A service company that monitors sheltered coastal water, such as harbours and shellfish beds, needs a moored instrument buoy. Today its staff go out by boat to take samples, and they miss what happens between visits. The buoy must measure acidity, conductivity, temperature and turbidity at several depths, and report the readings and its position over the mobile network.

Two people bring it to the shore in a van, put it together and launch it. All equipment inside the hull must come out in one piece for service, and the hull must open and close without tools. If water leaks in, sampling must stop even when the controller has failed. The buoy stays in salt water all season. It takes the company's 12 V, 4 A chargers and its stock whip antenna, which has an M12 stud.

The company builds its own equipment. Its workshop machines, welds, cuts and forms metal and plastics, prints parts and assembles electronics. Regular suppliers cast, mould, coat and sell marine goods.

| Target | Value |
|---|---|
| Number a year | 20 |
| Cost to build, with sensors | 5,000 euros at most |
| Complete mass | 55 kg at most |
| Equipment lifted out | 20 kg at most |
| Circle covered afloat | 2.5 m at most |
| Longest piece in the van | 2.5 m at most |
| Opening above still water | 0.5 m at least |
| Antenna's foot above still water | 2 m at least |
| Sampling depths | three, the deepest at least 1.6 m |
| Depth error in a one-knot current | 15% at most |
| Endurance at eight rounds a day | 4 weeks |
| Rights itself from a heel of | 40° |
| Mooring pull, downward | 1,000 N |
| Lift at each of two points | 250 N |
| Side load on the antenna's support, 1.6 m above the ground | 100 N |

# The design

## What a month at anchor asks for

Energy sets the heaviest item. A round needs about 100 s of pumping at 2 A and 60 s of sending at 0.55 A, which is 65 mAh, or 70 with the electronics. Eight rounds and a 2 mA standby take 0.61 Ah a day, so four weeks take 17 Ah. A sealed lead-acid battery of 28 Ah covers that with 11 Ah left for age and cold. It weighs 9.3 kg, so it belongs at the bottom of the hull.

I budget 44 kg for the buoy. Adding up the pieces gives nearer 48 kg, so I size the flotation for 48.

## Nine floats, and a hull that stays out of the water

A purpose-moulded hull needs a mould that twenty buoys a year can't pay for. A stock 150-litre HDPE food drum comes with a screw lid and a 442 mm mouth. Used alone it would carry the weight, but it is only 0.54 m wide and would roll far with an antenna 2 m up. A foam collar would lift it but give little leverage against heel.

Three arms with net floats put the buoyancy far out, within the 1.25 m radius that the brief allows. Each float displaces about 7.8 litres, so nine carry 72 kg in sea water and ride a little over 60% immersed. Six would carry 48 kg, so they would lie almost wholly under and do little against heel. With nine, the drum's floor dips in by only about 15 mm and the drum is reserve. At the full mooring pull the floats give their last 270 N, and the drum goes about 0.34 m deep to find the other 730 N. Its mouth stays dry.

The worst arm has its floats at radii of 484, 670 and 856 mm. Fully under, at 73 N each, they bend it with 76 N m where it leaves its socket at 322 mm. An 18 mm S355 bar then sees 133 MPa, and it passes freely through the floats' 20 mm bores. Two arms end in cross pins; the third has a tapered tip that reaches 1,100 mm.

## A mast beside the lid

A mast on the lid would turn with it and load the plastic neck. I stand two steel uprights beside the drum and sleeve the mast over one of them.

With 100 N at 1.6 m, the moment at the band, 583 mm up, is 102 N m. A 20 by 4 mm S355 tube carries it at 149 MPa. If the band gave no help at all, the foot would see 213 MPa. The aluminium mast, 25 by 2 mm, sees 98 MPa where it leaves the upright. Neither tube has a hole at these places. One bolt frees the mast for the van; fixed for good, it would make the frame 2.7 m tall with its antenna, too long to load.

Two half bands clamp the drum between its upper ribs and screw to lugs on the uprights. Each carries a lifting loop of 8 mm rod, which leans out to leave about 30 mm for a hand or hook. That lean bends each leg to about 80 MPa at 250 N.

## A rack that seats at any turn

Equipment fixed to the drum's wall would have to be serviced through the mouth. Instead, all equipment inside the hull stands on three round aluminium shelves between three posts, 390 mm across, and lifts out.

A formed HDPE nest is welded to the drum's floor. Its flare catches the posts from 19 mm off centre and guides them onto a rubber ring. Under the lid, a round pilot enters the rack's hoop and a foam pad presses it down. Both ends are round, so nobody has to line anything up.

The lid's four-start thread has a lead of 72 mm and frees in a third of a turn. At this diameter that is a slope of about 3°, so it doesn't unwind. A rubber gasket would be hard to close by hand; soft closed-cell foam squeezed by 35% suits two hands.

## One set of probes for three depths

Three sets of probes would cost three times as much and foul outside. One flow cell inside the hull serves all depths. Three solenoid valves on an acetal manifold choose the intake, and a fourth lets in air to purge it. Each valve has 8 N; 1 bar on its 6.5 mm seat takes 3.3 N.

A peristaltic pump keeps salt water inside a silicone tube and needs no shaft seal. The gap between roller and track is 2.5 mm against 3.2 mm of tube wall, a squeeze of about a fifth. At most two rollers press at once. With an estimated 25 N each, a fifth of it as drag, they need 2 × 5 N × 30 mm = 0.3 N m. The planetary gearmotor is rated at 0.5 and peaks at 1.5 N m. The rotor runs on the gearbox's own bearings, and two dowels centre the track on the motor's pilot.

The intakes hang 0.4, 1.2 and 1.8 m down, each with a 390 g stainless sinker. At one knot the longest hose and its sinker see 2.1 N of drag against 3.3 N of weight in water. The hose slopes by 32° at the top and 8° at the foot, which costs about 7% of depth.

## A leak cuts the power by itself

One leak switch lies in the drip tray under the wet parts, another hangs just over the nest's floor. Both are in series with the coil of the relay that feeds pump and valves, so no software is involved. A drain hose leads tray water past the electrics. The deck lead ends outside the hull: pulling its key plug switches the buoy off, and the charger fits the same socket. Battery and pump plugs have different pitches, so they can't be swapped.

## Processes for twenty a year

Nothing needs an injection or blow mould of its own; nest, lid pilot and drip tray need only simple formers. Drum, lid, floats, valves, probes and fittings are bought. Shelves, bands and brackets are laser-cut and bent. The cradle is sawn and rolled tube, coped and welded, then galvanised and powder-coated. Galvanising asks for a way in and out of every tube, hence the 10 mm drain holes; each upright drains through the tube it stands on. A zinc anode sits under the hub. The control box has eight ports and two boards to hold, so I print it in nylon. Wet blocks are machined from acetal, which sea water doesn't corrode.

## From weld shop to shore

The cradle is welded and coated first, then the loaded arms are bolted into their sockets. The drum gets its nest and bands and goes down between the uprights. Mast and lid follow. The three decks are built on the bench and screwed into the posts.

At the shore the rack goes in, hoses and leads pass through slit seals in the lid, and hand-turned cap nuts close them. The hoses run down the bare upright and through a fairlead, then get their sinkers. There is 0.6 m of slack, so the lid comes off with the hoses in place.

## Against the brief

- **Number and cost:** not costed. Stock drum and floats, one set of probes and simple formers instead of costly moulds serve both. Parts and hours have to be priced against the 5,000 euros before release.
- **Complete mass:** met, at 44 kg budgeted and about 48 kg estimated.
- **Equipment:** met by estimate, 17.4 kg with the battery.
- **Circle afloat:** met, 2.2 m over the longest arm.
- **Longest piece:** met, 2.15 m for the mast with its antenna.
- **Opening and antenna:** met by estimate, about 0.66 m and 2.25 m above still water.
- **Depths:** met, three, down to 1.8 m.
- **Depth error:** about 7% calculated; to be tested.
- **Endurance:** met on paper; to be tested with an aged battery.
- **Righting:** estimated from 50°, but no sum is shown; the righting arm at 40° has to be worked out for the worst direction, then tested.
- **Mooring, lift and side load:** to be tested. Arm, loop, upright and mast stay below yield in the sections worked above; the hub, the frame's tubes and the welds are to be proof-loaded. These sums are static; the arms' fatigue in a season of waves must still be calculated.
- **Opening without tools:** to be tested. I expect 60 N m at the lid, which is 120 N at each hand.
- **Readings and position:** probes for pH, conductivity with temperature, and turbidity, a mobile modem and a position receiver on the mast cover them; reception is to be tested.
- **Leak stop, chargers and antenna:** met by the relay circuit, the deck socket and the M12 mount.
- **Season in salt water:** not shown. Zinc, powder coat and anode protect the steel, but the anode's life needs a sum before release.
- **Two people:** about 24 kg each at 48 kg; assembly and launch by two are still to be tried.

The weak spot is service afloat. The rack must rise 0.66 m to clear the mouth, more than the slack, so the sinkers have to come off and the hoses be drawn back first. That keeps the lid to two small openings, but the point stays open: either the slack grows well beyond 0.66 m, or the company agrees to this routine. The steelwork also depends on its coating, so chips need touching up at each visit.

design.py (build123d, millimetres) builds the pieces and their assembly, and ends with product, the parts list, where each made piece names the folder of its shop programs. Its other words: bodies: what moves as one, the first standing still; joins: how the copies of a body hold; joints: a tree, each at 0 in the pose drawn; cables: drawn only; order: each copy with the way it comes from, and how far; show: about six seconds of the product at work; bends: pressed aside as the other moves; yearly: how many are made in a year; spec: the ratings, loads, sizes and flows of such a product; drives: what moves each axis. Part 1 of 3:

FILE: design.py
"""Drum-hulled monitoring buoy with three float arms, a side mast and a lift-out sampling rack."""

import functools
import math

from build123d import *


BASE = (Align.CENTER, Align.CENTER, Align.MIN)
HANG = (Align.CENTER, Align.CENTER, Align.MAX)
CLEAR = {3: 3.4, 4: 4.5, 5: 5.5, 6: 6.6, 8: 9, 12: 13}  # clearance holes
CLINCH_HOLE = {4: 5.4, 5: 6.4}
G1, G1_4, G1_8 = 33.25, 13.16, 9.73  # ISO 228 pipe threads, major diameters
G1_PITCH, G1_4_PITCH, G1_8_PITCH = 2.309, 1.337, 0.907
SEAM_W, SEAM_DEPTH = 1.5, 0.5  # mould seams and cover seams

# Floats and arms
FLOAT_R, FLOAT_L, FLOAT_WALL, FLOAT_PITCH = 131, 185, 3, 186
FLOAT_CROWN_R, FLOAT_SHOULDER_R, FLOAT_FUNNEL_R = 120, 45, 57
FLOAT_BORE = 20
AXIS_Z = FLOAT_R
ARM_ANGLES = (17, 137, 257)
FIRST_FLOAT = (484, 484, 412)
ARM_D, ARM_END, LONG_ARM_END, TIP_D, TIP_L, TIP_TAPER_L = 18, 965, 925, 10, 175, 150
TIP_SPIGOT_D, TIP_SPIGOT_L, TIP_HOLE_D, TIP_HOLE_L, TIP_HOLE_POINT = 9.9, 18, 10, 20, 3  # the tip is turned apart and welded on
ARM_START, ARM_BOLT_AT = 150, 180
CROSS_PIN_D, CROSS_PIN_L, CROSS_PIN_TILT = 8, 210, 20
WASHER_D, WASHER_T, WASHER_SEAT, STOP_PIN_D, STOP_PIN_L = 34, 5, 60, 4, 30  # stops in the floats' funnels
SPACER_D, SPACER_L = 28, 40

# Cradle
SOCKET_D, SOCKET_WALL, SOCKET_START, SOCKET_END = 25, 3, 25, 322
RING_R, RING_D = 308, 16
RING_WALL, UPRIGHT_WALL = 2, 4
DRAIN_HOLE, RING_DRAIN_ANGLE = 10, 54  # zinc gets into every tube and water gets out
RING_ARC = 116.2  # between two sockets, before its ends are coped
HUB_D, HUB_T, EYE_STEM_L = 200, 8, 25
ANODE_D, ANODE_T, ANODE_R, ANODE_ANGLE = 60, 18, 66, 77
FAIRLEAD, FAIRLEAD_R, FAIRLEAD_Y, FAIRLEAD_HOLE = (24, 108, 4), 155, (-42, -24, 24, 42), 10  # the hoses hang from it
UPRIGHT_ANGLES = (137, 317)
UPRIGHT_D, UPRIGHT_FOOT, UPRIGHT_TOP = 20, 140, 846
BAND_Z, BAND_W, BAND_T = 583, 25, 4
BAND_GAP, BAND_BEND_R, BAND_FLAT, LUG_BOLT_R, LUG_END_R = 6, 4, 4, 294, 304
BOSS_D, BOSS_T, BOSS_ANGLE = 20, 14, -4.5  # beside the upright, which has no hole where the mast bends it most
BAND_LUG_T, BAND_STANDOFF = 6, 8
LOOP_D, LOOP_FOOT, LOOP_FOOT_ANGLE, LOOP_SLOPE, LOOP_FOOT_R, LOOP_TOP_R, LOOP_LEAN, LOOP_ANGLE = 8, 24, 11.5, 64, 12, 26, 35, -69  # a hand or a hook gets behind the arch

# Drum: a stock blow-moulded food barrel, bought with its lid
DRUM_R, DRUM_FLOOR = 272, AXIS_Z + SOCKET_D / 2
DRUM_WALL = 5
DRUM_FLAT_R, DRUM_KNEE, DRUM_WAIST_Z, DRUM_SHOULDER_Z = 208, (262, 195), 290, 634
RIB_H, RIB_BLEND_R, RIBS = 6, 12, ((324, 20), (374, 20), (552, 16), (614, 16))  # height, half width
NECK_R, NECK_FOOT = 226, 758
DRUM_TURN = 6  # in the cradle
PANEL_W, PANEL_H, PANEL_Z, PANEL_RISE, PANEL_BORDER = 240, 110, 466, 2, 3
PIP_D, PIP_PITCH = 4, (106, 82)
BACK_PANEL_W, BACK_PANEL_H, BACK_PANEL_Z = 116, 36, 684
THREAD_STARTS, THREAD_LEAD, THREAD_Z, THREAD_ANGLE, THREAD_SPAN = 4, 72, 780, 66, 120
THREAD_H, THREAD_ROOT, THREAD_CREST, THREAD_ROOM, THREAD_PLAY = 6, 7, 4, 2, 0.2

# Lid
LID_TOP, LID_H, LID_WALL, LID_SINK, LID_BLEND_R = 826, 56, 4, 18, 6
LID_PANEL_R, LID_RIM_R, LID_STEP_R, LID_SKIRT_R, LID_FLANGE_R, LID_STEP_Z = 186, 202, 231, 238, 247, 43
LID_RIBS, LID_RIB_W, LID_RIB_ANGLE, GUSSET_R, GUSSET_W, GUSSET_H, GUSSET_SLOPE = 12, 6, 1, 244, 4, 24, 30
LID_ROOT_R = 1.5
LID_BORE_R, LID_THREAD_R = NECK_R + THREAD_ROOM, NECK_R + THREAD_H + THREAD_ROOM
LID_FLOOR = LID_TOP - LID_H
GASKET_T, GASKET_IN_R, GASKET_GRIP, GASKET_SQUEEZE = 8, 216, 1.5, 0.35  # closed-cell foam, so that two hands shut the lid
NECK_TOP = LID_TOP - LID_WALL - (1 - GASKET_SQUEEZE) * GASKET_T
FITTINGS = ((-10, 51), (90, 53))
FITTING_HOLE, FITTING_FLANGE, FITTING_D, FITTING_BORE, FITTING_H = 34, 58, 38, 26, 62
ELBOW_REACH, ELBOW_R, ELBOW_ANGLE = 86, 24, 3
FITTING_GASKET_T, FITTING_SQUEEZE, FITTING_TAIL = 2, 0.3, 34
SEAL_D, SEAL_L, SEAL_FLANGE_D, SEAL_FLANGE_L, SEAL_SQUEEZE, SEAL_HOLE_R = 25, 8, 30, 12, 2, 7  # a slip fit until its cap nut squeezes the flange
CAP_NUT_D, CAP_NUT_FLOOR, CAP_NUT_HOLE, CAP_NUT_TAP_L, CAP_NUT_GRIP, CAP_NUT_RIBS = 42, 3, 22, 15, 11, 6
VENT_D, VENT_CAP_D, VENT_CAP_H = 5, 8, 3
HOSE_D, LEAD_D, DRAIN_HOSE_D = 6, 5, 10

# What holds the rack in the drum. Both ends are round, so the rack seats at any turn, and no fit depends on the drum's wall.
BOWL_WALL, BOWL_KNEE_R = 3.5, 5
NEST_HOLE_R, NEST_R, NEST_DRAFT, NEST_WALL_H, NEST_FLARE, NEST_H = 120, 197, 3, 32, 30, 60  # the posts' feet slide down its flare
SEAT_OUT_R, SEAT_IN_R, SEAT_T = NEST_R + 1, 170, 6  # cut over size to wedge in the nest
PILOT_HOLE_R, PILOT_R, PILOT_DRAFT, PILOT_NOSE_H, PILOT_NOSE, PILOT_H = 135, 169, 3, 22, 35, 114  # under the lid; it enters the hoop
PAD_R, PAD_T, PAD_SQUEEZE = 173, 10, 5  # foam round the pilot presses the hoop down with about the rack's weight

# Mast
UPRIGHT_R = DRUM_R + BAND_T + BAND_STANDOFF + UPRIGHT_D / 2
MAST_D, MAST_WALL, MAST_FOOT, MAST_TOP = 25, 2, 600, 2300
MAST_BOLT_Z = 740  # mid-way along the sleeve, where mast and upright share the moment
MAST_CABLE_Z, MOUNT_CABLE_Z, CABLE_HOLE, CABLE_HOLE_ANGLE = 2205, 2345, 8, 45
MOUNT_D, MOUNT_H, SPIGOT_D, SPIGOT_L, MOUNT_SCREW_Z, MOUNT_BORE_L, MOUNT_TAP_L = 32, 105, 20.7, 35, 2282, 80, 22
DISC_D, DISC_H, DISC_SLOPE, CONE_D, CONE_H = 68, 28, 8, 50, 95
WHIP_L = 220
RECEIVER, RECEIVER_Z, RECEIVER_SCREWS = (100, 28, 88), 2195, (2165, 2225)
LEAD_SOCKET_X, RECEIVER_VENT_X = -22, -64
LEAD_SOCKET_D, LEAD_SOCKET_L = 12, 8
LEAD_SOCKET_AT = (LEAD_SOCKET_X, -RECEIVER[1] / 2, -RECEIVER[2] / 2)

# Rack, about its own axis
RACK_AT = (535, 1065)
RACK_LIFT = 880
POST_ANGLES = (-82, 38, 158)
POST_W, POST_DEPTH, POST_WALL, POST_H = 20, 10, 2, 570
SHELF_R, SHELF_T, SHELF_Z = 185, 3, (12, 207, 412)
TAB_W, TAB_H, TAB_HOLE_Z, RELIEF, BEND_R = 24, 34, 23, 4, 4
RIM_HOLE_D, RIM_HOLE_R, RIM_HOLE_STEP = 8, 175, 7.5
LEAD_WAYS = ((1, 2), (1, 3), (1, 4), (2, 2), (2, 3), (2, 4))  # shelf, and rim hole past the left post
HOSE_PLACES, TIE_Z, TIE_W, TIE_T = ((13, 3), (19, 3), (13, 9), (-13, 7)), (260, 315, 370), 4, 1  # across and out from the front post
HOOP_D, HOOP_Z = 10, 560
PASS_D = 30  # cable way through the top shelf and the tray

# Bottom shelf
BATTERY, BATTERY_AT, BATTERY_ANGLE, TERMINAL_AT, TERMINAL_DROP = (166, 125, 175), (-38, 10), 21, (70, -50), 12
STRAP_W, STRAP_T, STRAP_FOOT, STRAP_BEND_R, STRAP_PLAY, STRAP_SCREW_Y = 50, 2, 32, 5, 2, 86
BELT_W, BELT_T, BELT_Z = 45, 1, (12, 95)
STRAP_PAD, STRAP_PAD_SQUEEZE = (110, STRAP_W, 4), 1
CHOCK, CHOCK_PLAY, CHOCK_SCREW_Y = (20, 80, 10), 1, 28  # one at each end of the battery
FUSE_AT, FUSE_SCREW_X = (-66, -84), -28  # along and across the battery
LEAK_AT, LEAK_STEM_L = (-70, -132), 14  # its tip hangs just over the nest's floor
COIL_ANGLE, COIL_AT, COIL_R, COIL_PITCH = 35, (0, -92, 80), 73, 7
STRAINER_D, STRAINER_L, STRAINERS_AT, STRAINER_PITCH, HOLDER_W, HOLDER_T, HOLDER_GRIP = 25, 110, (112, -72), 33, 40, 20, 1  # along and across the coil

# Middle shelf, along and across the control box
BOX_ANGLE, BOX_AT = -43, (0, -88)
BOX_L, BOX_W, BOX_H, BOX_R, BOX_WALL, BOX_RIM, COVER_H = 190, 110, 50, 8, 3, 6, 18
BOX_SCREWS, BOX_LUG_X, BOX_LUG_T, PORT_D, PORT_L, PORT_Z = (174, 94), 105, 5, 16, 9, 30
GLAND_X, SOCKET_X, SOCKET_L, SWITCH_Y, SWITCH_L = (-60, -30, 0, 30, 60), (-18, 34), 11, -22, 23
BOX_GASKET_T, BOX_GAP, BOX_CORNER, COVER_SINK, COVER_STOP_D = 4, 2.7, 15.5, 6, 7
BOARD_Z, BOARD_T, BOARD_INSET = 11, 1.6, 4
DRIVER_BOARD, DRIVER_AT, CONTROL_BOARD, CONTROL_AT = (86, 80), (-36, -2), (68, 80), (45, -2)
DRIVER_PLUGS = {"power": (-26, 26), "leak": (-21, -2), "tray": (-8, 8), "pump": (2, 26), "valves": (22, 14), "link": (37, -14), "charge": (16, -29), "deck": (-22, -32)}
PUMP_PLUG_PITCH = 5  # JST NV, which the battery's VH plug doesn't fit
CONTROL_PLUGS = {"link": (-28, -14), "probe 1": (-18, 26), "probe 2": (-18, 17), "probe 3": (-18, 8), "modem": (15, 22), "service": (-11, -30)}
MODEM, MODEM_AT, MODEM_SCREW_X = (92, 60, 26), (96, 52), 53

# Top shelf, along and across the manifold
DECK_ANGLE, TRAY_R, TRAY_T, TRAY_H, TRAY_BEND_R = -35, 165, 1, 12, 5
TRAY_DRAIN_R, TRAY_DRAIN_ANGLE, TRAY_DRAIN_D, TRAY_DRAIN_L, TRAY_SWITCH, TRAY_SWITCH_AT = 145, 33, 12, 14, (20, 30, 12), (-128, -8)
SCREW_SEAL, SCREW_SEAL_SINK = (5, 1.5), 9.2  # an O-ring in a countersink closes each screw hole of the tray
PORT_FLATS, PORT_SEAL, PROBE_SEAL, SEAL_GROOVE = 16, (9.5, 1.5), (12, 1.5), (4, 1.15)  # O-rings under the hexagons; the groove's width over the thread, and its depth
MANIFOLD, MANIFOLD_AT, VALVE_X, MANIFOLD_SCREWS = (220, 50, 40), (0, -88), (-90, -30, 30, 90), ((-60, 17), (60, -17))
GALLERY_Z, GALLERY_D, SEAT_Z, ORIFICE_D, INLET_Z, OUTLET_X, PORT_DEPTH = 10, 11.8, 19, 4, 24.5, 60, 10
SEAT_D, SEAT_H, SEAT_MOAT_W = 6.5, 1, 5
STEM_D, STEM_L, STEM_RELIEF_D, STEM_RELIEF_W, PLUNGER_D, PLUNGER_L, VALVE_STROKE = 20, 7, 20.3, 3.5, 10, 50, 2
DIAPHRAGM_T, DIAPHRAGM_H, DIAPHRAGM_GRIP, DIAPHRAGM_SQUEEZE = 0.8, 3, 0.3, 0.6
CHAMBER_D, LEDGE_DEPTH = SEAT_D + 2 * SEAT_MOAT_W, STEM_L + DIAPHRAGM_H - DIAPHRAGM_SQUEEZE  # the stem clamps the diaphragm's rim on a ledge below the thread
PUMP_AT, PUMP_Z, PUMP_SIDE, PUMP_SCREWS, TRACK_T, PUMP_COVER_T = (-75, 58), 55, 92, 76, 30, 4
PUMP_FOOT, PUMP_FOOT_SCREWS = 36, (68, 24)
TRACK_R, TUBE_D, TUBE_BORE, TUBE_Z, TUBE_BEND_R, SLOT_W = 33, 9.6, 6.4, 15.5, 25, 8.4  # the slots grip the tube
ROLLERS, ROLLER_R, ROLLER_D, ROLLER_L, ROLLER_BORE, DOWEL_D, DOWEL_GRIP = 3, 21, 19, 15, 5.1, 5, 0.03  # a roller presses the tube's two walls by a fifth
DOWEL_L, TRACK_DOWEL_X, TRACK_DOWEL_PLAY = 24, 39.5, 0.03  # two more dowels centre the track on the motor's pilot
BARB_D, BARB_L, TUBE_END, CLIP_W, CLIP_T, CLIP_Z = 7.2, 18, 5, 6, 0.6, 8
ROTOR_Z, ROTOR_D, ROTOR_FLANGE, ROTOR_HUB_D, ROTOR_L = 2.5, 54, 5, 18, 21
ROTOR_BORE_L, SET_SCREW_Z, CHEEK_T = 15, 10, 3
MOTOR_D, MOTOR_L, MOTOR_PILOT, MOTOR_PCD, SHAFT_D, SHAFT_L, SHAFT_FLAT = 36, 88, 22, 28, 6, 19, 2.5
CELL_AT, CELL_D, CELL_H = (80, PUMP_AT[1] + TUBE_Z), 70, 75
CELL_BORE, CELL_FLOOR, CELL_SCREW_R, CELL_OUT_Z, CELL_OUT_ANGLE, SPOT_D, SPOT_DEPTH, CELL_TAP_L = 46, 14, 29, 54, -60, 20, 2, 13
CAP_T, CAP_SPIGOT, CAP_PLAY, GROOVE_D, GROOVE_W, PROBE_R, CAP_TAP_L, FOOT_TAP_L = 12, 10, 0.2, 42.8, 2.65, 13, 11, 14
CAP_SEAL = (42, 2)
TUBE_R = TRACK_R - TUBE_D / 2
CELL_IN_Z = PUMP_Z - TUBE_R
SPOT_R = CELL_D / 2 - SPOT_DEPTH


def polar(radius, angle):
    return radius * math.cos(math.radians(angle)), radius * math.sin(math.radians(angle))


def turned(point, angle, about=(0, 0)):
    """A point of a frame that lies at `about`, turned by `angle`."""
    c, s = polar(1, angle)
    return about[0] + c * point[0] - s * point[1], about[1] + s * point[0] + c * point[1]


def pipe(path, outside, bore=0):
    """A rod or tube along a wire."""
    with BuildPart() as part:
        with BuildSketch(Plane(path @ 0, z_dir=path % 0)):
            Circle(outside / 2)
            if bore:
                Circle(bore / 2, mode=Mode.SUBTRACT)
        sweep(path=path)
    return part.part


def ring(outside, bore, height):
    with BuildPart() as part:
        with BuildSketch():
            Circle(outside / 2)
            Circle(bore / 2, mode=Mode.SUBTRACT)
        extrude(amount=height)
    return part.part


def facing(point, way):
    """The place at a point whose z looks along `way`."""
    return Location(Plane(point, z_dir=way))


# ---------------------------------------------------------------- hull


@functools.cache
def drum_section(inset=0.0):
    """Half of the drum's outline, or what lies `inset` within it."""
    with BuildSketch() as section:
        with BuildLine():
            Line((-20, DRUM_FLOOR), (DRUM_FLAT_R, DRUM_FLOOR))
            heel = TangentArc((DRUM_FLAT_R, DRUM_FLOOR), DRUM_KNEE, tangent=(1, 0))
            Spline(DRUM_KNEE, (DRUM_R, DRUM_WAIST_Z), tangents=(heel % 1, (0, 1)))
            z = DRUM_WAIST_Z
            for middle, half in RIBS:
                Line((DRUM_R, z), (DRUM_R, middle - half))
                ThreePointArc((DRUM_R, middle - half), (DRUM_R + RIB_H, middle), (DRUM_R, middle + half))
                z = middle + half
            Line((DRUM_R, z), (DRUM_R, DRUM_SHOULDER_Z))
            TangentArc((DRUM_R, DRUM_SHOULDER_Z), (NECK_R, NECK_FOOT), tangent=(0, 1))
            Polyline((NECK_R, NECK_FOOT), (NECK_R, NECK_TOP + 20), (-20, NECK_TOP + 20), (-20, DRUM_FLOOR))
        make_face()
        roots = [NECK_FOOT, *(middle + side * half for middle, half in RIBS for side in (-1, 1))]
        fillet([v for v in section.vertices() if round(v.Y, 2) in roots], RIB_BLEND_R)
        if inset:
            offset(amount=-inset, mode=Mode.REPLACE)
        Rectangle(2 * DRUM_R, NECK_TOP, align=Align.MIN, mode=Mode.INTERSECT)
    return Plane.XZ * section.sketch


def drum_panels():
    """The raised borders of the label fields, front and back, with the six pips of the front one."""
    with BuildPart() as panels:
        for side, w, h, z in ((1, PANEL_W, PANEL_H, PANEL_Z), (-1, BACK_PANEL_W, BACK_PANEL_H, BACK_PANEL_Z)):
            with BuildSketch(Plane.XZ.offset(side * DRUM_R / 2)), Locations((0, z)):
                RectangleRounded(w, h, 8)
                RectangleRounded(w - 2 * PANEL_BORDER, h - 2 * PANEL_BORDER, 8 - PANEL_BORDER, mode=Mode.SUBTRACT)
                if side > 0:
                    with GridLocations(*PIP_PITCH, 3, 2):
                        Circle(PIP_D / 2)
            extrude(amount=side * DRUM_R)
        revolve(drum_section(-PANEL_RISE), mode=Mode.INTERSECT)
    return panels.part


def thread_start(root_r, crest_r, z):
    """One start of the neck's or the lid's thread, from angle 0 upward, sunk a little into its wall."""
    sunk, flank = math.copysign(1, root_r - crest_r), (THREAD_ROOT - THREAD_CREST) / 2 / THREAD_H
    with BuildPart() as start:
        with BuildSketch(Plane.XZ):
            with BuildLine():
                Polyline((root_r + sunk, z - THREAD_ROOT / 2 - flank), (crest_r, z - THREAD_CREST / 2), (crest_r, z + THREAD_CREST / 2), (root_r + sunk, z + THREAD_ROOT / 2 + flank), close=True)
            make_face()
        sweep(path=Helix(THREAD_LEAD, THREAD_LEAD * THREAD_SPAN / 360, NECK_R, center=(0, 0, z)), is_frenet=True)
    return start.part


def drum_seam():
    with BuildPart() as seam:
        Box(3 * DRUM_R, SEAM_W, NECK_FOOT - RIB_BLEND_R, align=BASE)
        revolve(drum_section(SEAM_DEPTH), mode=Mode.SUBTRACT)
    return seam.part


def make_drum():
    panels, seam, rib = drum_panels(), drum_seam(), thread_start(NECK_R, NECK_R + THREAD_H, THREAD_Z)
    with BuildPart() as drum:
        revolve(drum_section())
        add(panels)
        add(seam, mode=Mode.SUBTRACT)
        with PolarLocations(0, THREAD_STARTS, THREAD_ANGLE):
            add(rib)
        revolve(drum_section(DRUM_WALL), mode=Mode.SUBTRACT)
    return drum.part


# The lid's ribs bear on the lower flanks of the neck's.
LID_THREAD_Z = THREAD_Z - LID_FLOOR - THREAD_PLAY - (THREAD_ROOT + THREAD_CREST) / 2 + (THREAD_ROOT - THREAD_CREST) / 2 * THREAD_ROOM / THREAD_H
LID_RIB_ROW, GUSSET_ROW = (LID_FLANGE_R + 1, LID_RIB_W, LID_RIB_ANGLE), (GUSSET_R, GUSSET_W, LID_RIB_ANGLE + 180 / LID_RIBS)


def lid_plan(*rows):
    """The skirt's circle with rows of ribs, each row as its reach, width and first angle."""
    with BuildSketch() as plan:
        with Locations(Rot(0, 0, rows[0][2])):
            Circle(LID_SKIRT_R)
        for reach, wide, angle in rows:
            with PolarLocations(reach, LID_RIBS, angle):
                Rectangle(20, wide, align=(Align.MAX, Align.CENTER))
        fillet([v for v in plan.vertices() if abs(math.hypot(v.X, v.Y) - LID_SKIRT_R) < 0.01], LID_ROOT_R)
        Circle(LID_FLANGE_R, mode=Mode.INTERSECT)
    return plan.sketch


def lid_crown():
    """The lid's section within the step: sunk panel, slope and rim."""
    with BuildSketch() as section:
        Polygon((0, 0), (LID_STEP_R, 0), (LID_STEP_R, LID_H), (LID_RIM_R, LID_H), (LID_PANEL_R, LID_H - LID_SINK), (0, LID_H - LID_SINK), align=None)
        fillet([v for v in section.vertices() if v.X > 0 and v.Y > 0], LID_BLEND_R)
    return section.sketch


def lid_room():
    """The section of the hollow under the lid: panel, slope, gasket channel and skirt."""
    panel, channel, step = (z - LID_WALL for z in (LID_H - LID_SINK, LID_H, LID_STEP_Z))
    with BuildSketch() as section:
        Polygon((0, 0), (LID_THREAD_R, 0), (LID_THREAD_R, step), (LID_BORE_R, step), (LID_BORE_R, channel), (LID_RIM_R + LID_WALL / 2, channel), (LID_PANEL_R + LID_WALL / 2, panel), (0, panel), align=None)
    return section.sketch


def make_lid():
    """The drum's own moulded lid, with two holes sawn for the fittings."""
    ribbed, gusseted, crown, room = lid_plan(LID_RIB_ROW), lid_plan(GUSSET_ROW), Plane.XZ * lid_crown(), Plane.XZ * lid_room()
    rib = thread_start(LID_THREAD_R, LID_BORE_R, LID_THREAD_Z)
    cone_r = LID_SKIRT_R + GUSSET_H * math.tan(math.radians(GUSSET_SLOPE))
    with BuildPart() as lid:
        extrude(gusseted, amount=LID_STEP_Z)
        Cone(cone_r, 2 * LID_SKIRT_R - cone_r, 2 * GUSSET_H, align=BASE, mode=Mode.INTERSECT)
        extrude(ribbed, amount=LID_STEP_Z)
        Cylinder(LID_FLANGE_R, LID_WALL, align=BASE)
        Cylinder(LID_STEP_R, LID_H, align=BASE, mode=Mode.SUBTRACT)
        revolve(crown)
        revolve(room, mode=Mode.SUBTRACT)
        with PolarLocations(0, THREAD_STARTS, DRUM_TURN + THREAD_ANGLE):
            add(rib)
        with Locations(*FITTINGS):
            Cylinder(FITTING_HOLE / 2, LID_H, align=BASE, mode=Mode.SUBTRACT)
    return lid.part


def make_lid_gasket():
    return ring(2 * LID_BORE_R + GASKET_GRIP, 2 * GASKET_IN_R, GASKET_T)


def make_fitting_gasket():
    return ring(FITTING_FLANGE - 2, FITTING_HOLE, FITTING_GASKET_T)


def through_hull(path):
    """A tank connector with a G1 thread (ISO 228), its body along `path`."""
    tail = pipe(path, FITTING_D, FITTING_BORE)
    with BuildPart() as fitting:
        with BuildSketch(Plane.XZ):
            with BuildLine():
                Polyline((FITTING_D / 2, 16), (FITTING_BORE / 2, 16), (FITTING_BORE / 2, -FITTING_TAIL), (G1 / 2 - 1, -FITTING_TAIL), (G1 / 2, 1 - FITTING_TAIL), (G1 / 2, 0), (FITTING_FLANGE / 2, 0))
                TangentArc((FITTING_FLANGE / 2, 0), (FITTING_D / 2, 16), tangent=(0, 1))
            make_face()
        revolve()
        add(tail)
    return fitting.part


def make_straight_fitting():
    return through_hull(Line((0, 0, 16), (0, 0, FITTING_H)))


def make_elbow_fitting():
    rise = FITTING_H - FITTING_D / 2 - 1
    return through_hull(FilletPolyline((0, 0, 16), (0, 0, rise), (ELBOW_REACH, 0, rise), radius=ELBOW_R))


def make_back_nut():
    with BuildPart() as nut:
        Cylinder(FITTING_FLANGE / 2 - 2, 3, align=BASE)
        with BuildSketch():
            RegularPolygon(41 / 2, 6, major_radius=False)
        extrude(amount=12)
        Hole(G1 / 2)
    return nut.part


def make_sealing_insert(holes, d):
    """The slit rubber insert that closes a lid fitting round its hoses or leads; its flange hangs under the fitting's tail."""
    with BuildPart() as insert:
        Cylinder(SEAL_D / 2, SEAL_L, align=BASE)
        chamfer(insert.edges().sort_by(Axis.Z)[-1], 1)
        Cylinder(SEAL_FLANGE_D / 2, SEAL_FLANGE_L, align=HANG)
        with PolarLocations(SEAL_HOLE_R, holes):
            Hole(d / 2)
    return insert.part


CAP_NUT_SEAT = SEAL_FLANGE_L - SEAL_SQUEEZE  # from the tail's end down to the nut's floor


def make_cap_nut():
    """It is turned by hand; z = 0 is its mouth."""
    with BuildPart() as nut:
        with BuildSketch():
            Circle(CAP_NUT_D / 2)
            with PolarLocations(CAP_NUT_D / 2, CAP_NUT_RIBS):
                Circle(4)
        extrude(amount=-CAP_NUT_GRIP - CAP_NUT_SEAT - CAP_NUT_FLOOR)
        Cylinder(G1 / 2, CAP_NUT_TAP_L, align=HANG, mode=Mode.SUBTRACT)
        Cylinder(SEAL_FLANGE_D / 2 + 0.5, CAP_NUT_GRIP + CAP_NUT_SEAT, align=HANG, mode=Mode.SUBTRACT)
        Hole(CAP_NUT_HOLE / 2)
    return nut.part


def make_vent():
    """Its stem stands in the lead seal and lifts the membrane above any water in the fitting."""
    with BuildPart() as vent:
        Cylinder(VENT_CAP_D / 2, VENT_CAP_H, align=BASE)
        Cylinder(VENT_D / 2 + 0.2, FITTING_H + FITTING_TAIL + CAP_NUT_SEAT, align=HANG)
    return vent.part


def lean(height, angle):
    return height * math.tan(math.radians(angle))


# The inside of each formed bowl, from the edge of its floor to its rim
NEST = ((NEST_R, BOWL_WALL), (NEST_R + lean(NEST_WALL_H - BOWL_WALL, NEST_DRAFT), NEST_WALL_H),
        (NEST_R + lean(NEST_WALL_H - BOWL_WALL, NEST_DRAFT) + lean(NEST_H - NEST_WALL_H, NEST_FLARE), NEST_H))
PILOT = ((PILOT_R - lean(PILOT_NOSE_H - BOWL_WALL, PILOT_NOSE), BOWL_WALL), (PILOT_R, PILOT_NOSE_H), (PILOT_R + lean(PILOT_H - PILOT_NOSE_H, PILOT_DRAFT), PILOT_H))


def bowl_section(inside, grow=0, past=0):
    """Half the section of a bowl's room, grown by `grow`, up to `past` above the rim."""
    floor, knee, rim = (Vector(p) for p in inside)
    beyond = rim + (rim - knee).normalized() * (past + 10)
    with BuildSketch() as section:
        Polygon((-10, floor.Y), floor, knee, beyond, (-10, beyond.Y), align=None)
        fillet([v for v in section.vertices() if v.X > 0 and v.Y < rim.Y], BOWL_KNEE_R)
        if grow:
            offset(amount=grow, mode=Mode.REPLACE)
        Rectangle(2 * rim.X, rim.Y + past, align=Align.MIN, mode=Mode.INTERSECT)
    return Plane.XZ * section.sketch


def bowl(inside, hole_r):
    skin, room = bowl_section(inside, BOWL_WALL), bowl_section(inside)
    with BuildPart() as part:
        revolve(skin)
        chamfer(part.edges().filter_by(GeomType.CIRCLE).sort_by(Axis.Z)[-1], 0.5)
        revolve(room, mode=Mode.SUBTRACT)
        Hole(hole_r)
    return part.part


def make_nest():
    return bowl(NEST, NEST_HOLE_R)


def make_seat_ring():
    return ring(2 * SEAT_OUT_R, 2 * SEAT_IN_R, SEAT_T)


def make_lid_pilot():
    return bowl(PILOT, PILOT_HOLE_R)


NEST_Z = DRUM_FLOOR + DRUM_WALL
RACK_SEAT = NEST_Z + BOWL_WALL + SEAT_T
LID_PANEL = LID_TOP - LID_SINK
PAD_H = LID_PANEL - LID_WALL - (RACK_SEAT + HOOP_Z + HOOP_D / 2) + PAD_SQUEEZE


def make_lid_pad():
    return ring(2 * (PAD_R + PAD_T), 2 * PAD_R, PAD_H)


def float_body(inset=0.0):
    """The apple float as one solid about z, or what lies `inset` within its skin."""
    crown = Vector(FLOAT_R - FLOAT_CROWN_R, 0)
    along = FLOAT_L / 2 - FLOAT_SHOULDER_R
    shoulder = crown + Vector(math.sqrt((FLOAT_CROWN_R - FLOAT_SHOULDER_R) ** 2 - along**2), along)
    blend = crown + (shoulder - crown).normalized() * (FLOAT_CROWN_R - inset)
    crest, throat = (shoulder.X, FLOAT_L / 2 - inset), (shoulder.X - FLOAT_FUNNEL_R + inset, FLOAT_L / 2 - FLOAT_FUNNEL_R)
    with BuildPart() as body:
        with BuildSketch(Plane.XZ):
            with BuildLine():
                TangentArc(blend, crest, tangent=Vector(-blend.Y, blend.X - crown.X))
                TangentArc(crest, throat, tangent=(-1, 0))
                Line(throat, (FLOAT_BORE / 2 + inset, 0))
                mirror(about=Plane.XZ)
                ThreePointArc(blend, (FLOAT_R - inset, 0), (blend.X, -blend.Y))
            make_face()
        revolve()
    return body.part


def make_float():
    skin, room, seam = float_body(), float_body(FLOAT_WALL), Pos(0, 0, -SEAM_W / 2) * ring(3 * FLOAT_R, 2 * (FLOAT_R - SEAM_DEPTH), SEAM_W)
    with BuildPart() as shell:
        add(skin)
        add(room, mode=Mode.SUBTRACT)
        add(seam, mode=Mode.SUBTRACT)
    return shell.part


# ---------------------------------------------------------------- cradle and arms

STOP_PIN_AT = WASHER_SEAT + WASHER_T + STOP_PIN_D / 2  # from the middle of the end float
INNER_STOP = FIRST_FLOAT[0] - STOP_PIN_AT
OUTER_STOP = FIRST_FLOAT[2] + 2 * FLOAT_PITCH + STOP_PIN_AT
CROSS_PIN_AT = FIRST_FLOAT[0] + 2 * FLOAT_PITCH + FLOAT_L / 2 + CROSS_PIN_D / 2 + 0.5


def cross_drills(*holes):
    """The holes (z, diameter, azimuth, start from the axis) across a bar along z, as solids to cut."""
    return [facing((*polar(start, angle), z), (*polar(1, angle), 0)) * Solid.make_cylinder(d / 2, 60) for z, d, angle, start in holes]


RING_DRAINS = [polar(RING_R, side * RING_DRAIN_ANGLE) for side in (-1, 1)]
ANODE_AT = polar(ANODE_R, ANODE_ANGLE)


def make_ring_arc():
    """A third of the base ring, coped at both ends to lie between two sockets."""
    with BuildPart() as arc:
        with BuildSketch(Plane.XZ.rotated((0, 0, -RING_ARC / 2))), Locations((RING_R, 0)):
            Circle(RING_D / 2)
            Circle(RING_D / 2 - RING_WALL, mode=Mode.SUBTRACT)
        revolve(revolution_arc=RING_ARC)
        with PolarLocations(RING_R, 2, -60, 120, endpoint=True):
            Cylinder(SOCKET_D / 2, 3 * RING_D, rotation=(0, 90, 0), mode=Mode.SUBTRACT)
        with Locations(*RING_DRAINS):
            Cylinder(DRAIN_HOLE / 2, RING_D, align=HANG, mode=Mode.SUBTRACT)
    return arc.part


def make_hub():
    with BuildPart() as hub:
        with BuildSketch():
            Circle(HUB_D / 2)
            Circle(CLEAR[12] / 2, mode=Mode.SUBTRACT)
            with Locations(ANODE_AT):
                Circle(CLEAR[6] / 2, mode=Mode.SUBTRACT)
        extrude(amount=HUB_T)
    return hub.part


def make_anode():
    with BuildPart() as anode:
        Cylinder(ANODE_D / 2, ANODE_T, align=HANG)
        fillet(anode.edges().sort_by(Axis.Z)[0], 8)
        Hole(CLEAR[6] / 2)
    return anode.part


def make_fairlead():
    with BuildPart() as plate:
        with BuildSketch():
            RectangleRounded(*FAIRLEAD[:2], 8)
            with Locations(*((0, y) for y in FAIRLEAD_Y)):
                Circle(FAIRLEAD_HOLE / 2, mode=Mode.SUBTRACT)
        extrude(amount=FAIRLEAD[2])
    return plate.part


SPOKE_L, SPOKE_COPE = RING_R - SOCKET_START - 1, RING_R - SOCKET_START + 0.25
FOOT_AT = UPRIGHT_R - SOCKET_START  # an upright drains through the tube that it stands on, so its foot is whole
SOCKET_HOLES = [(ARM_BOLT_AT - SOCKET_START, CLEAR[6], 90, -30), (FOOT_AT, DRAIN_HOLE, 0, 0)]
SPOKE_HOLES = [(FOOT_AT, DRAIN_HOLE, 0, -30)]  # through both walls, since the ring shuts this end
ARM_HOLES = [(ARM_BOLT_AT - ARM_START, CLEAR[6], 90, -30), (INNER_STOP - ARM_START, STOP_PIN_D, 90, -30), (CROSS_PIN_AT - ARM_START, CROSS_PIN_D + 0.2, 90 + CROSS_PIN_TILT, -30)]
LONG_ARM_HOLES = [ARM_HOLES[0], (OUTER_STOP - ARM_START, STOP_PIN_D, 90, -30)]
UPRIGHT_HOLES = [(MAST_BOLT_Z - UPRIGHT_FOOT, CLEAR[6], 90, -30)]


def drilled_tube(d, wall, length, holes):
    with BuildPart() as tube:
        with BuildSketch():
            Circle(d / 2)
            Circle(d / 2 - wall, mode=Mode.SUBTRACT)
        extrude(amount=length)
        for hole in cross_drills(*holes):
            add(hole, mode=Mode.SUBTRACT)
    return tube.part


def make_arm_socket():
    return drilled_tube(SOCKET_D, SOCKET_WALL, SOCKET_END - SOCKET_START, SOCKET_HOLES)


def make_spoke():
    tube = drilled_tube(SOCKET_D, SOCKET_WALL, SPOKE_L, SPOKE_HOLES)
    with BuildPart() as spoke:
        add(tube)
        with Locations((0, 0, SPOKE_COPE)):  # coped to lie against the ring
            Cylinder(RING_D / 2 + 0.5, 2 * SOCKET_D, rotation=(90, 0, 0), mode=Mode.SUBTRACT)
    return spoke.part


def make_upright():
    tube = drilled_tube(UPRIGHT_D, UPRIGHT_WALL, UPRIGHT_TOP - UPRIGHT_FOOT, UPRIGHT_HOLES)
    with BuildPart() as upright:
        add(tube)
        with Locations((0, 0, AXIS_Z - UPRIGHT_FOOT)):  # coped to sit on a socket or the spoke
            Cylinder(SOCKET_D / 2, 2 * UPRIGHT_D, rotation=(0, 90, 0), mode=Mode.SUBTRACT)
    return upright.part


def make_tube_plug():
    with BuildPart() as plug:
        Cylinder(UPRIGHT_D / 2, 6, align=BASE)
        fillet(plug.edges().sort_by(Axis.Z)[-1], 5)
        Cylinder(UPRIGHT_D / 2 - UPRIGHT_WALL + 0.04, 12, align=HANG)
    return plug.part


def make_arm():
    with BuildPart() as arm:
        Cylinder(ARM_D / 2, ARM_END - ARM_START, align=BASE)
        chamfer(arm.edges().filter_by(GeomType.CIRCLE), 1)
        add(cross_drills(*ARM_HOLES), mode=Mode.SUBTRACT)
        with Locations((0, 0, ARM_END - ARM_START)):  # tapped for the cross pin's set screw
            Cylinder(6 / 2, ARM_END - CROSS_PIN_AT, align=HANG, mode=Mode.SUBTRACT)
            Cylinder(5 / 2, ARM_END - CROSS_PIN_AT + 5, align=HANG, mode=Mode.SUBTRACT)
    return arm.part


def make_cross_pin():
    with BuildPart() as pin:
        Cylinder(CROSS_PIN_D / 2, CROSS_PIN_L, align=HANG)
        chamfer(pin.edges().filter_by(GeomType.CIRCLE), 0.5)
    return pin.part


def make_long_arm():
    length = LONG_ARM_END - ARM_START
    with BuildPart() as arm:
        Cylinder(ARM_D / 2, length, align=BASE)
        chamfer(arm.edges().filter_by(GeomType.CIRCLE), 1)
        add(cross_drills(*LONG_ARM_HOLES), mode=Mode.SUBTRACT)
        with BuildSketch(Plane.XZ), Locations((0, length)):
            Polygon((0, 0), (0, -TIP_HOLE_L - TIP_HOLE_POINT), (TIP_HOLE_D / 2, -TIP_HOLE_L), (TIP_HOLE_D / 2, 0), align=None)
        revolve(mode=Mode.SUBTRACT)
    return arm.part


def make_arm_tip():
    with BuildPart() as tip:
        with BuildSketch(Plane.XZ):
            Polygon((0, -TIP_SPIGOT_L), (TIP_SPIGOT_D / 2 - 1, -TIP_SPIGOT_L), (TIP_SPIGOT_D / 2, 1 - TIP_SPIGOT_L), (TIP_SPIGOT_D / 2, 0), (ARM_D / 2, 0),
                    (ARM_D / 2, TIP_L - TIP_TAPER_L), (TIP_D / 2, TIP_L - 1), (TIP_D / 2 - 1, TIP_L), (0, TIP_L), align=None)
        revolve()
    return tip.part


def make_float_washer():
    return ring(WASHER_D, ARM_D + 0.5, WASHER_T)


def make_float_spacer():
    with BuildPart() as spacer:
        Cylinder(SPACER_D / 2, SPACER_L, align=BASE)
        chamfer(spacer.edges().filter_by(GeomType.CIRCLE), 1)
        Hole(ARM_D / 2 + 0.25)
    return spacer.part


def band_wrap():
    """Half the angle through which a half band is rolled; its lugs are bent back by as much."""
    reach = DRUM_R + BAND_T + BAND_BEND_R
    return math.degrees(math.acos((BAND_GAP / 2 + BAND_T + BAND_BEND_R) / math.hypot(reach, BAND_FLAT)) - math.atan2(BAND_FLAT, reach))


def make_half_band():
    wrap = band_wrap()
    with BuildPart() as band:
        with BuildSketch():
            with BuildLine():
                ends = []
                for r, bend in ((DRUM_R, BAND_BEND_R + BAND_T), (DRUM_R + BAND_T, BAND_BEND_R)):
                    flat = PolarLine(polar(r, wrap), BAND_FLAT, wrap + 90)
                    knee = JernArc(flat @ 1, flat % 1, bend, -wrap)
                    ends.append(Line(knee @ 1, ((knee @ 1).X, LUG_END_R)) @ 1)
                Line(*ends)
                mirror(about=Plane.XZ)
                for r in (DRUM_R, DRUM_R + BAND_T):
                    CenterArc((0, 0), r, -wrap, 2 * wrap)
            make_face()
        extrude(amount=BAND_W / 2, both=True)
        with Locations((BAND_GAP / 2, LUG_BOLT_R), (BAND_GAP / 2, -LUG_BOLT_R)):
            Cylinder(CLEAR[6] / 2, 4 * BAND_T, rotation=(0, 90, 0), mode=Mode.SUBTRACT)
        with PolarLocations(DRUM_R, 1, BOSS_ANGLE):
            Cylinder(CLEAR[8] / 2, 4 * BAND_T, rotation=(0, 90, 0), mode=Mode.SUBTRACT)
    return band.part


def make_band_boss():
    with BuildPart() as boss:
        Cylinder(BOSS_D / 2, BOSS_T, align=BASE)
        chamfer(boss.edges().sort_by(Axis.Z)[-1], 0.5)
        Hole(8 / 2)
    return boss.part


BAND_LUG_REACH = polar(UPRIGHT_R, -BOSS_ANGLE)[1] - UPRIGHT_D / 2  # from the screw to the upright


def make_band_lug():
    """Its edge toward +y is welded to the upright."""
    with BuildPart() as lug:
        with BuildSketch():
            Circle(BAND_W / 2)
            Rectangle(BAND_W, BAND_LUG_REACH, align=(Align.CENTER, Align.MIN))
            Circle(CLEAR[8] / 2, mode=Mode.SUBTRACT)
        extrude(amount=BAND_LUG_T)
    return lug.part


def loop_corners():
    """Tip, knee, apex, knee and tip of a lifting loop about the drum's axis: the feet lie along the band, the arch leans out."""
    seat, along = Vector(polar(DRUM_R + BAND_T + LOOP_D / 2, LOOP_FOOT_ANGLE)), Vector(polar(1, LOOP_FOOT_ANGLE + 90))
    knee, tip = seat - along * LOOP_FOOT / 2, seat + along * LOOP_FOOT / 2
    rise, out = polar(lean(knee.Y, LOOP_SLOPE), LOOP_LEAN)
    return [Vector(tip.X, -tip.Y), Vector(knee.X, -knee.Y), Vector(knee.X + out, 0, rise), knee, tip]


LOOP_RADII = (LOOP_FOOT_R, LOOP_TOP_R, LOOP_FOOT_R)


def make_lifting_loop():
    return pipe(FilletPolyline(*loop_corners(), radius=LOOP_RADII), LOOP_D)


def make_eye_bolt():
    with BuildPart() as eye:
        Cylinder(15, 10, align=BASE)
        with Locations((0, 0, 26)):
            Torus(21, 6, rotation=(90, 0, 0))
        Cylinder(20, 10, align=HANG, mode=Mode.SUBTRACT)
        Cylinder(12 / 2, EYE_STEM_L, align=HANG)
    return eye.part


# ---------------------------------------------------------------- mast

MAST_HOLES = [(MAST_BOLT_Z - MAST_FOOT, CLEAR[6], 90, -30), (MAST_CABLE_Z - MAST_FOOT, CABLE_HOLE, CABLE_HOLE_ANGLE, 0),
              (RECEIVER_Z - MAST_FOOT, CABLE_HOLE, -90, 0), (MOUNT_SCREW_Z - MAST_FOOT, CLEAR[5], 0, 0), *((z - MAST_FOOT, CLEAR[5], 90, -30) for z in RECEIVER_SCREWS)]
MOUNT_HOLES = [(MOUNT_CABLE_Z - MAST_TOP, CABLE_HOLE, CABLE_HOLE_ANGLE, 0), (MOUNT_SCREW_Z - MAST_TOP, 5, 0, -30)]


def make_mast():
    return drilled_tube(MAST_D, MAST_WALL, MAST_TOP - MAST_FOOT, MAST_HOLES)


def make_antenna_mount():
    with BuildPart() as mount:
        with BuildSketch(Plane.XZ):
            Polygon((0, -SPIGOT_L), (SPIGOT_D / 2 - 1, -SPIGOT_L), (SPIGOT_D / 2, 1 - SPIGOT_L), (SPIGOT_D / 2, 0), (MOUNT_D / 2, 0), (MOUNT_D / 2, MOUNT_H - 1), (MOUNT_D / 2 - 1, MOUNT_H),
                    (6, MOUNT_H), (6, MOUNT_H - MOUNT_TAP_L), (5.1, MOUNT_H - MOUNT_TAP_L), (5.1, MOUNT_H - MOUNT_BORE_L), (0, MOUNT_H - MOUNT_BORE_L - 3), align=None)
        revolve()
        add(cross_drills(*MOUNT_HOLES), mode=Mode.SUBTRACT)
    return mount.part


def make_antenna_base():
    with BuildPart() as base:
        with BuildSketch(Plane.XZ):
            Polygon((CLEAR[12] / 2, 0), (DISC_D / 2 - 1, 0), (DISC_D / 2, 1), (DISC_D / 2, DISC_H - DISC_SLOPE), (CONE_D / 2 + 1, DISC_H), (CLEAR[12] / 2, DISC_H), align=None)
        revolve()
    return base.part


def make_antenna():
    with BuildPart() as antenna:
        with BuildSketch(Plane.XZ):
            Polygon((0, -DISC_H - 16), (6, -DISC_H - 16), (6, 0), (CONE_D / 2, 0), (CONE_D / 2, 10), (9, CONE_H), (4, CONE_H + 6), (3, CONE_H + WHIP_L), (0, CONE_H + WHIP_L), align=None)
        revolve()
    return antenna.part


def make_receiver():
    """Its back lies on y = 0 and its screws on x = 0. Its flat underside carries the keyed socket for the lead, and a vent."""
    length, depth, height = RECEIVER
    with BuildPart() as receiver:
        with Locations((12 - length / 2, -depth / 2)):
            Box(length, depth, height)
        fillet(receiver.edges().filter_by(Axis.Y), 5)
        with BuildSketch(Plane.XZ.offset(0.75 * depth)), Locations((12 - length / 2, 0)):  # the cover's seam
            Rectangle(length, height)
            RectangleRounded(length - 2 * SEAM_DEPTH, height - 2 * SEAM_DEPTH, 5, mode=Mode.SUBTRACT)
        extrude(amount=SEAM_W, mode=Mode.SUBTRACT)
        with Locations(*(facing((12, -0.4 * depth, z * height / 5), (1, 0, 0)) for z in (-1, 1))):  # two blanking caps
            Cylinder(6, 2, align=BASE)
        with Locations((0, -depth / 2, height / 2)):
            Cylinder(7, 80, align=BASE)
        with Locations((RECEIVER_VENT_X, -depth / 2, -height / 2)):
            Cylinder(7, 8, align=HANG)
        with Locations(LEAD_SOCKET_AT):
            Cylinder(LEAD_SOCKET_D / 2, LEAD_SOCKET_L + 2, align=BASE, mode=Mode.SUBTRACT)
        with Locations(*(facing((0, 0, z - RECEIVER_Z), (0, 1, 0)) for z in RECEIVER_SCREWS)):
            Cylinder(5 / 2, 12, align=HANG, mode=Mode.SUBTRACT)
    return receiver.part


def make_cable_bush():
    with BuildPart() as bush:
        Cylinder(CABLE_HOLE / 2 + 1.5, 2, align=BASE)
        Cylinder(CABLE_HOLE / 2 + 0.3, 3.5, align=HANG)
        Hole(2.1)
    return bush.part


# ---------------------------------------------------------------- rack


def corners(length, width):
    return [(x * length / 2, y * width / 2) for x in (-1, 1) for y in (-1, 1)]


RIM_HOLES = [polar(RIM_HOLE_R, post + k * RIM_HOLE_STEP) for post in POST_ANGLES for k in range(2, 15)]
STRAP_HOLES = [turned((0, y), BATTERY_ANGLE, BATTERY_AT) for y in (-STRAP_SCREW_Y, STRAP_SCREW_Y)]
FUSE_HOLE = turned((FUSE_AT[0] + FUSE_SCREW_X, FUSE_AT[1]), BATTERY_ANGLE, BATTERY_AT)
CHOCK_X = (BATTERY[0] + CHOCK[0]) / 2 + CHOCK_PLAY
CHOCK_HOLES = [turned(p, BATTERY_ANGLE, BATTERY_AT) for p in corners(2 * CHOCK_X, 2 * CHOCK_SCREW_Y)]
TRAY_DRAIN = polar(TRAY_DRAIN_R, TRAY_DRAIN_ANGLE)
BOX_HOLES = [turned((BOX_AT[0] + x, BOX_AT[1]), BOX_ANGLE) for x in (-BOX_LUG_X, BOX_LUG_X)]
MODEM_HOLES = [turned((MODEM_AT[0] + x, MODEM_AT[1]), BOX_ANGLE) for x in (-MODEM_SCREW_X, MODEM_SCREW_X)]
MANIFOLD_HOLES = [turned(turned(p, 0, MANIFOLD_AT), DECK_ANGLE) for p in MANIFOLD_SCREWS]

PUMP_HOLES = [turned((PUMP_AT[0] + x * PUMP_FOOT_SCREWS[0] / 2, PUMP_AT[1] - PUMP_FOOT_SCREWS[1]), DECK_ANGLE) for x in (-1, 1)]
CELL_FEET = [polar(CELL_SCREW_R, angle) for angle in (90, 270)]
CELL_HOLES = [turned(turned(p, 0, CELL_AT), DECK_ANGLE) for p in CELL_FEET]
SHELF_HOLES = (  # place and diameter, shelf by shelf
    [*((p, CLINCH_HOLE[5]) for p in STRAP_HOLES + CHOCK_HOLES), (FUSE_HOLE, CLINCH_HOLE[4]), (LEAK_AT, CLEAR[8]), (TRAY_DRAIN, CLEAR[12])],
    [*((p, CLINCH_HOLE[5]) for p in BOX_HOLES), *((p, CLINCH_HOLE[4]) for p in MODEM_HOLES), (TRAY_DRAIN, CLEAR[12])],
    [*((p, CLINCH_HOLE[5]) for p in MANIFOLD_HOLES + PUMP_HOLES), *((p, CLEAR[5]) for p in CELL_HOLES), ((0, 0), PASS_D), (TRAY_DRAIN, CLEAR[12])],
)
TRAY_HOLES = MANIFOLD_HOLES + PUMP_HOLES + CELL_HOLES
TAB_ROOT = SHELF_R - SHELF_T - BEND_R  # where a tab's bend begins
RELIEF_R = TAB_ROOT - 3


def make_post():
    """The channel's back lies on y = 0."""
    with BuildPart() as post:
        with BuildSketch():
            Rectangle(POST_W, POST_DEPTH, align=(Align.CENTER, Align.MIN))
            with Locations((0, POST_WALL)):
                Rectangle(POST_W - 2 * POST_WALL, POST_DEPTH, align=(Align.CENTER, Align.MIN), mode=Mode.SUBTRACT)
        extrude(amount=POST_H)
        add(cross_drills(*((z + TAB_HOLE_Z, CLEAR[5], 90, -1) for z in SHELF_Z)), mode=Mode.SUBTRACT)
    return post.part


def make_hoop():
    with BuildPart() as hoop:
        Torus(SHELF_R - HOOP_D / 2, HOOP_D / 2)
    return hoop.part


def bent_strip(points, thickness, radius, width):
    """A strip along a mid-line in the XZ plane, bent at each corner to the inside `radius`."""
    with BuildPart() as strip:
        with BuildSketch(Plane.XZ):
            with BuildLine():
                FilletPolyline(*points, radius=radius + thickness / 2)
            trace(line_width=thickness)
        extrude(amount=width / 2, both=True)
    return strip.part


def shelf(holes):
    middle = SHELF_R - SHELF_T / 2
    strip = bent_strip([(RELIEF_R - 1, SHELF_T / 2), (middle, SHELF_T / 2), (middle, TAB_H)], SHELF_T, BEND_R, TAB_W)
    with BuildPart() as tab:
        add(strip)
        add(cross_drills((TAB_HOLE_Z, CLINCH_HOLE[5], 0, TAB_ROOT)), mode=Mode.SUBTRACT)
    with BuildPart() as plate:
        with BuildSketch():
            Circle(SHELF_R)
            with PolarLocations(RELIEF_R, len(POST_ANGLES), POST_ANGLES[0]):
                Rectangle(20, TAB_W + 2 * RELIEF, align=(Align.MIN, Align.CENTER), mode=Mode.SUBTRACT)
            with Locations(*RIM_HOLES):
                Circle(RIM_HOLE_D / 2, mode=Mode.SUBTRACT)
            for place, d in holes:
                with Locations(place):
                    Circle(d / 2, mode=Mode.SUBTRACT)
        extrude(amount=SHELF_T)
        with PolarLocations(0, len(POST_ANGLES), POST_ANGLES[0]):
            add(tab.part)
    return plate.part


def make_bottom_shelf():
    return shelf(SHELF_HOLES[0])


def make_middle_shelf():
    return shelf(SHELF_HOLES[1])


def make_top_shelf():
    return shelf(SHELF_HOLES[2])


def make_battery():
    with BuildPart() as battery:
        Box(*BATTERY, align=BASE)
        fillet(battery.edges().group_by(Axis.Z)[-1].filter_by(Axis.X), 3)
        for x in (-TERMINAL_AT[0], TERMINAL_AT[0]):
            with Locations((x, TERMINAL_AT[1], BATTERY[2] - TERMINAL_DROP)):
                Box(30, 30, TERMINAL_DROP, align=BASE, mode=Mode.SUBTRACT)
                Cylinder(5 / 2, 12, align=HANG, mode=Mode.SUBTRACT)
    return battery.part


def make_battery_chock():
    with BuildPart() as chock:
        Box(*CHOCK, align=BASE)
        with Locations((0, -CHOCK_SCREW_Y), (0, CHOCK_SCREW_Y)):
            Hole(CLEAR[5] / 2)
    return chock.part


def make_strap_pad():
    with BuildPart() as pad:
        Box(*STRAP_PAD, align=BASE)
    return pad.part


STRAP_SIDE = BATTERY[1] / 2 + STRAP_PLAY + STRAP_T / 2
STRAP_H = BATTERY[2] + STRAP_PAD[2] - STRAP_PAD_SQUEEZE


def make_battery_strap():
    """It spans the battery along x."""
    low, high, end = STRAP_T / 2, STRAP_H + STRAP_T / 2, STRAP_SIDE + STRAP_FOOT
    strip = bent_strip([(-end, low), (-STRAP_SIDE, low), (-STRAP_SIDE, high), (STRAP_SIDE, high), (STRAP_SIDE, low), (end, low)], STRAP_T, STRAP_BEND_R, STRAP_W)
    with BuildPart() as strap:
        add(strip)
        with Locations((-STRAP_SCREW_Y, 0), (STRAP_SCREW_Y, 0)):
            Hole(CLEAR[5] / 2)
    return strap.part


def make_battery_belt():
    x, y, over = BATTERY[0] / 2, BATTERY[1] / 2, STRAP_SIDE + STRAP_T / 2
    half = [(x, -y), (x, y), (STRAP_W / 2, over), (-STRAP_W / 2, over)]
    with BuildSketch() as girth:
        Polygon(*half, *((-u, -v) for u, v in half), align=None)
    with BuildPart() as belt:
        with BuildSketch():
            offset(girth.sketch, BELT_T)
            add(girth.sketch, mode=Mode.SUBTRACT)
        extrude(amount=BELT_W)
    return belt.part


def make_ring_terminal():
    """Its barrel points along -y."""
    with BuildPart() as lug:
        with BuildSketch():
            Circle(5)
            Rectangle(5, 14, align=(Align.CENTER, Align.MAX))
            Circle(5.3 / 2, mode=Mode.SUBTRACT)
        extrude(amount=1)
        with Locations((0, -16, 3)):
            Cylinder(3, 12, rotation=(90, 0, 0))
    return lug.part


def flanged_case(length, width, height, screws, d):
    """A bought unit in a small case, with ears for its screws along x."""
    with BuildPart() as case:
        Box(length, width, height, align=BASE)
        fillet(case.edges().filter_by(Axis.X).group_by(Axis.Z)[-1], 4)
        with BuildSketch():
            with Locations(*((x - math.copysign(4, x), 0) for x in screws)):
                RectangleRounded(20, min(width, 30), 3)
            with Locations(*((x, 0) for x in screws)):
                Circle(d / 2, mode=Mode.SUBTRACT)
        extrude(amount=2)
    return case.part


def make_fuse_holder():
    return flanged_case(40, 18, 26, [FUSE_SCREW_X], CLEAR[4])


def make_modem():
    return flanged_case(*MODEM, [-MODEM_SCREW_X, MODEM_SCREW_X], CLEAR[4])


def threaded_body(thread, length, flats, collar, d, height, bore=0, sealed=False):
    """A bought part that screws in: its thread hangs from z = 0, under a hexagon and a round body. A sealed one has an O-ring's groove under the hexagon."""
    with BuildPart() as body:
        Cylinder(thread / 2, length, align=HANG)
        with BuildSketch():
            RegularPolygon(flats / 2, 6, major_radius=False)
        extrude(amount=collar)
        Cylinder(d / 2, height, align=BASE)
        if height > collar:
            chamfer(body.edges().sort_by(Axis.Z)[-1], min(d / 10, (d - bore) / 5))
        if sealed:
            with BuildSketch():
                Circle((thread + SEAL_GROOVE[0]) / 2)
                Circle(thread / 2, mode=Mode.SUBTRACT)
            extrude(amount=SEAL_GROOVE[1], mode=Mode.SUBTRACT)
        if bore:
            Hole(bore / 2)
    return body.part


def make_leak_switch():
    return threaded_body(8, LEAK_STEM_L, 14, 4, 14, 30)


def make_strainer():
    """The sinker at an intake's end, with a screen round its foot."""
    with BuildPart() as strainer:
        Cylinder(STRAINER_D / 2, STRAINER_L, align=BASE)
        chamfer(strainer.edges().filter_by(GeomType.CIRCLE), 2)
        with BuildSketch(Plane.XY.offset(HOLDER_T + 6)):
            Circle(STRAINER_D / 2)
            Circle(STRAINER_D / 2 - 1, mode=Mode.SUBTRACT)
        extrude(amount=20, mode=Mode.SUBTRACT)
    return strainer.part


STRAINER_Y = [k * STRAINER_PITCH for k in (1, 0, -1)]


def make_strainer_holder():
    with BuildPart() as holder:
        with BuildSketch():
            SlotCenterToCenter(2 * STRAINER_PITCH, HOLDER_W, rotation=90)
            with Locations(*((0, y) for y in STRAINER_Y)):
                Circle((STRAINER_D - HOLDER_GRIP) / 2, mode=Mode.SUBTRACT)
        extrude(amount=HOLDER_T)
    return holder.part


def make_hose_tie():
    """Round the front post and the four hoses beside it, in the post's frame."""
    r, (_, outer, top, drain) = HOSE_D / 2, HOSE_PLACES
    with BuildSketch() as girth:
        Polygon((drain[0] - r, 0), (outer[0] + r, 0), (outer[0] + r, outer[1] + r), (top[0] + r, top[1] + r), (top[0] - r, top[1] + r), (drain[0] - r, drain[1] + r), align=None)
        fillet(girth.vertices(), r)
    with BuildPart() as tie:
        with BuildSketch():
            offset(girth.sketch, TIE_T)
            Rectangle(6, 5, align=(Align.CENTER, Align.MAX))
            add(girth.sketch, mode=Mode.SUBTRACT)
        extrude(amount=TIE_W)
    return tie.part


PLUG_D, PLUG_L, KEY_L = 14, 32, 20


def make_lead_plug(length=PLUG_L):
    with BuildPart() as plug:
        Cylinder(PLUG_D / 2, length, align=BASE)
        chamfer(plug.edges().filter_by(GeomType.CIRCLE), 1.5)
    return plug.part


# ---------------------------------------------------------------- control box

BOARD_HOLES = {name: corners(size[0] - 2 * BOARD_INSET, size[1] - 2 * BOARD_INSET) for name, size in (("driver", DRIVER_BOARD), ("control", CONTROL_BOARD))}
BOARD_SCREWS = [turned(p, 0, at) for name, at in (("driver", DRIVER_AT), ("control", CONTROL_AT)) for p in BOARD_HOLES[name]]
BOX_PORTS = [  # mouth, outward way
    *(((x, BOX_W / 2, PORT_Z), (0, 1, 0)) for x in GLAND_X),
    *(((x, -BOX_W / 2, PORT_Z), (0, -1, 0)) for x in SOCKET_X),
    ((-BOX_L / 2, SWITCH_Y, PORT_Z), (-1, 0, 0)),
]


def box_room(inset):
    """The plan of the room inside a wall that is `inset` thick, with a pad left at each cover screw."""
    with BuildSketch() as room:
        Rectangle(BOX_L - 2 * inset, BOX_W - 2 * inset)
        with Locations(*corners(BOX_L, BOX_W)):
            RectangleRounded(2 * BOX_CORNER, 2 * BOX_CORNER, 5, mode=Mode.SUBTRACT)
    return room.sketch
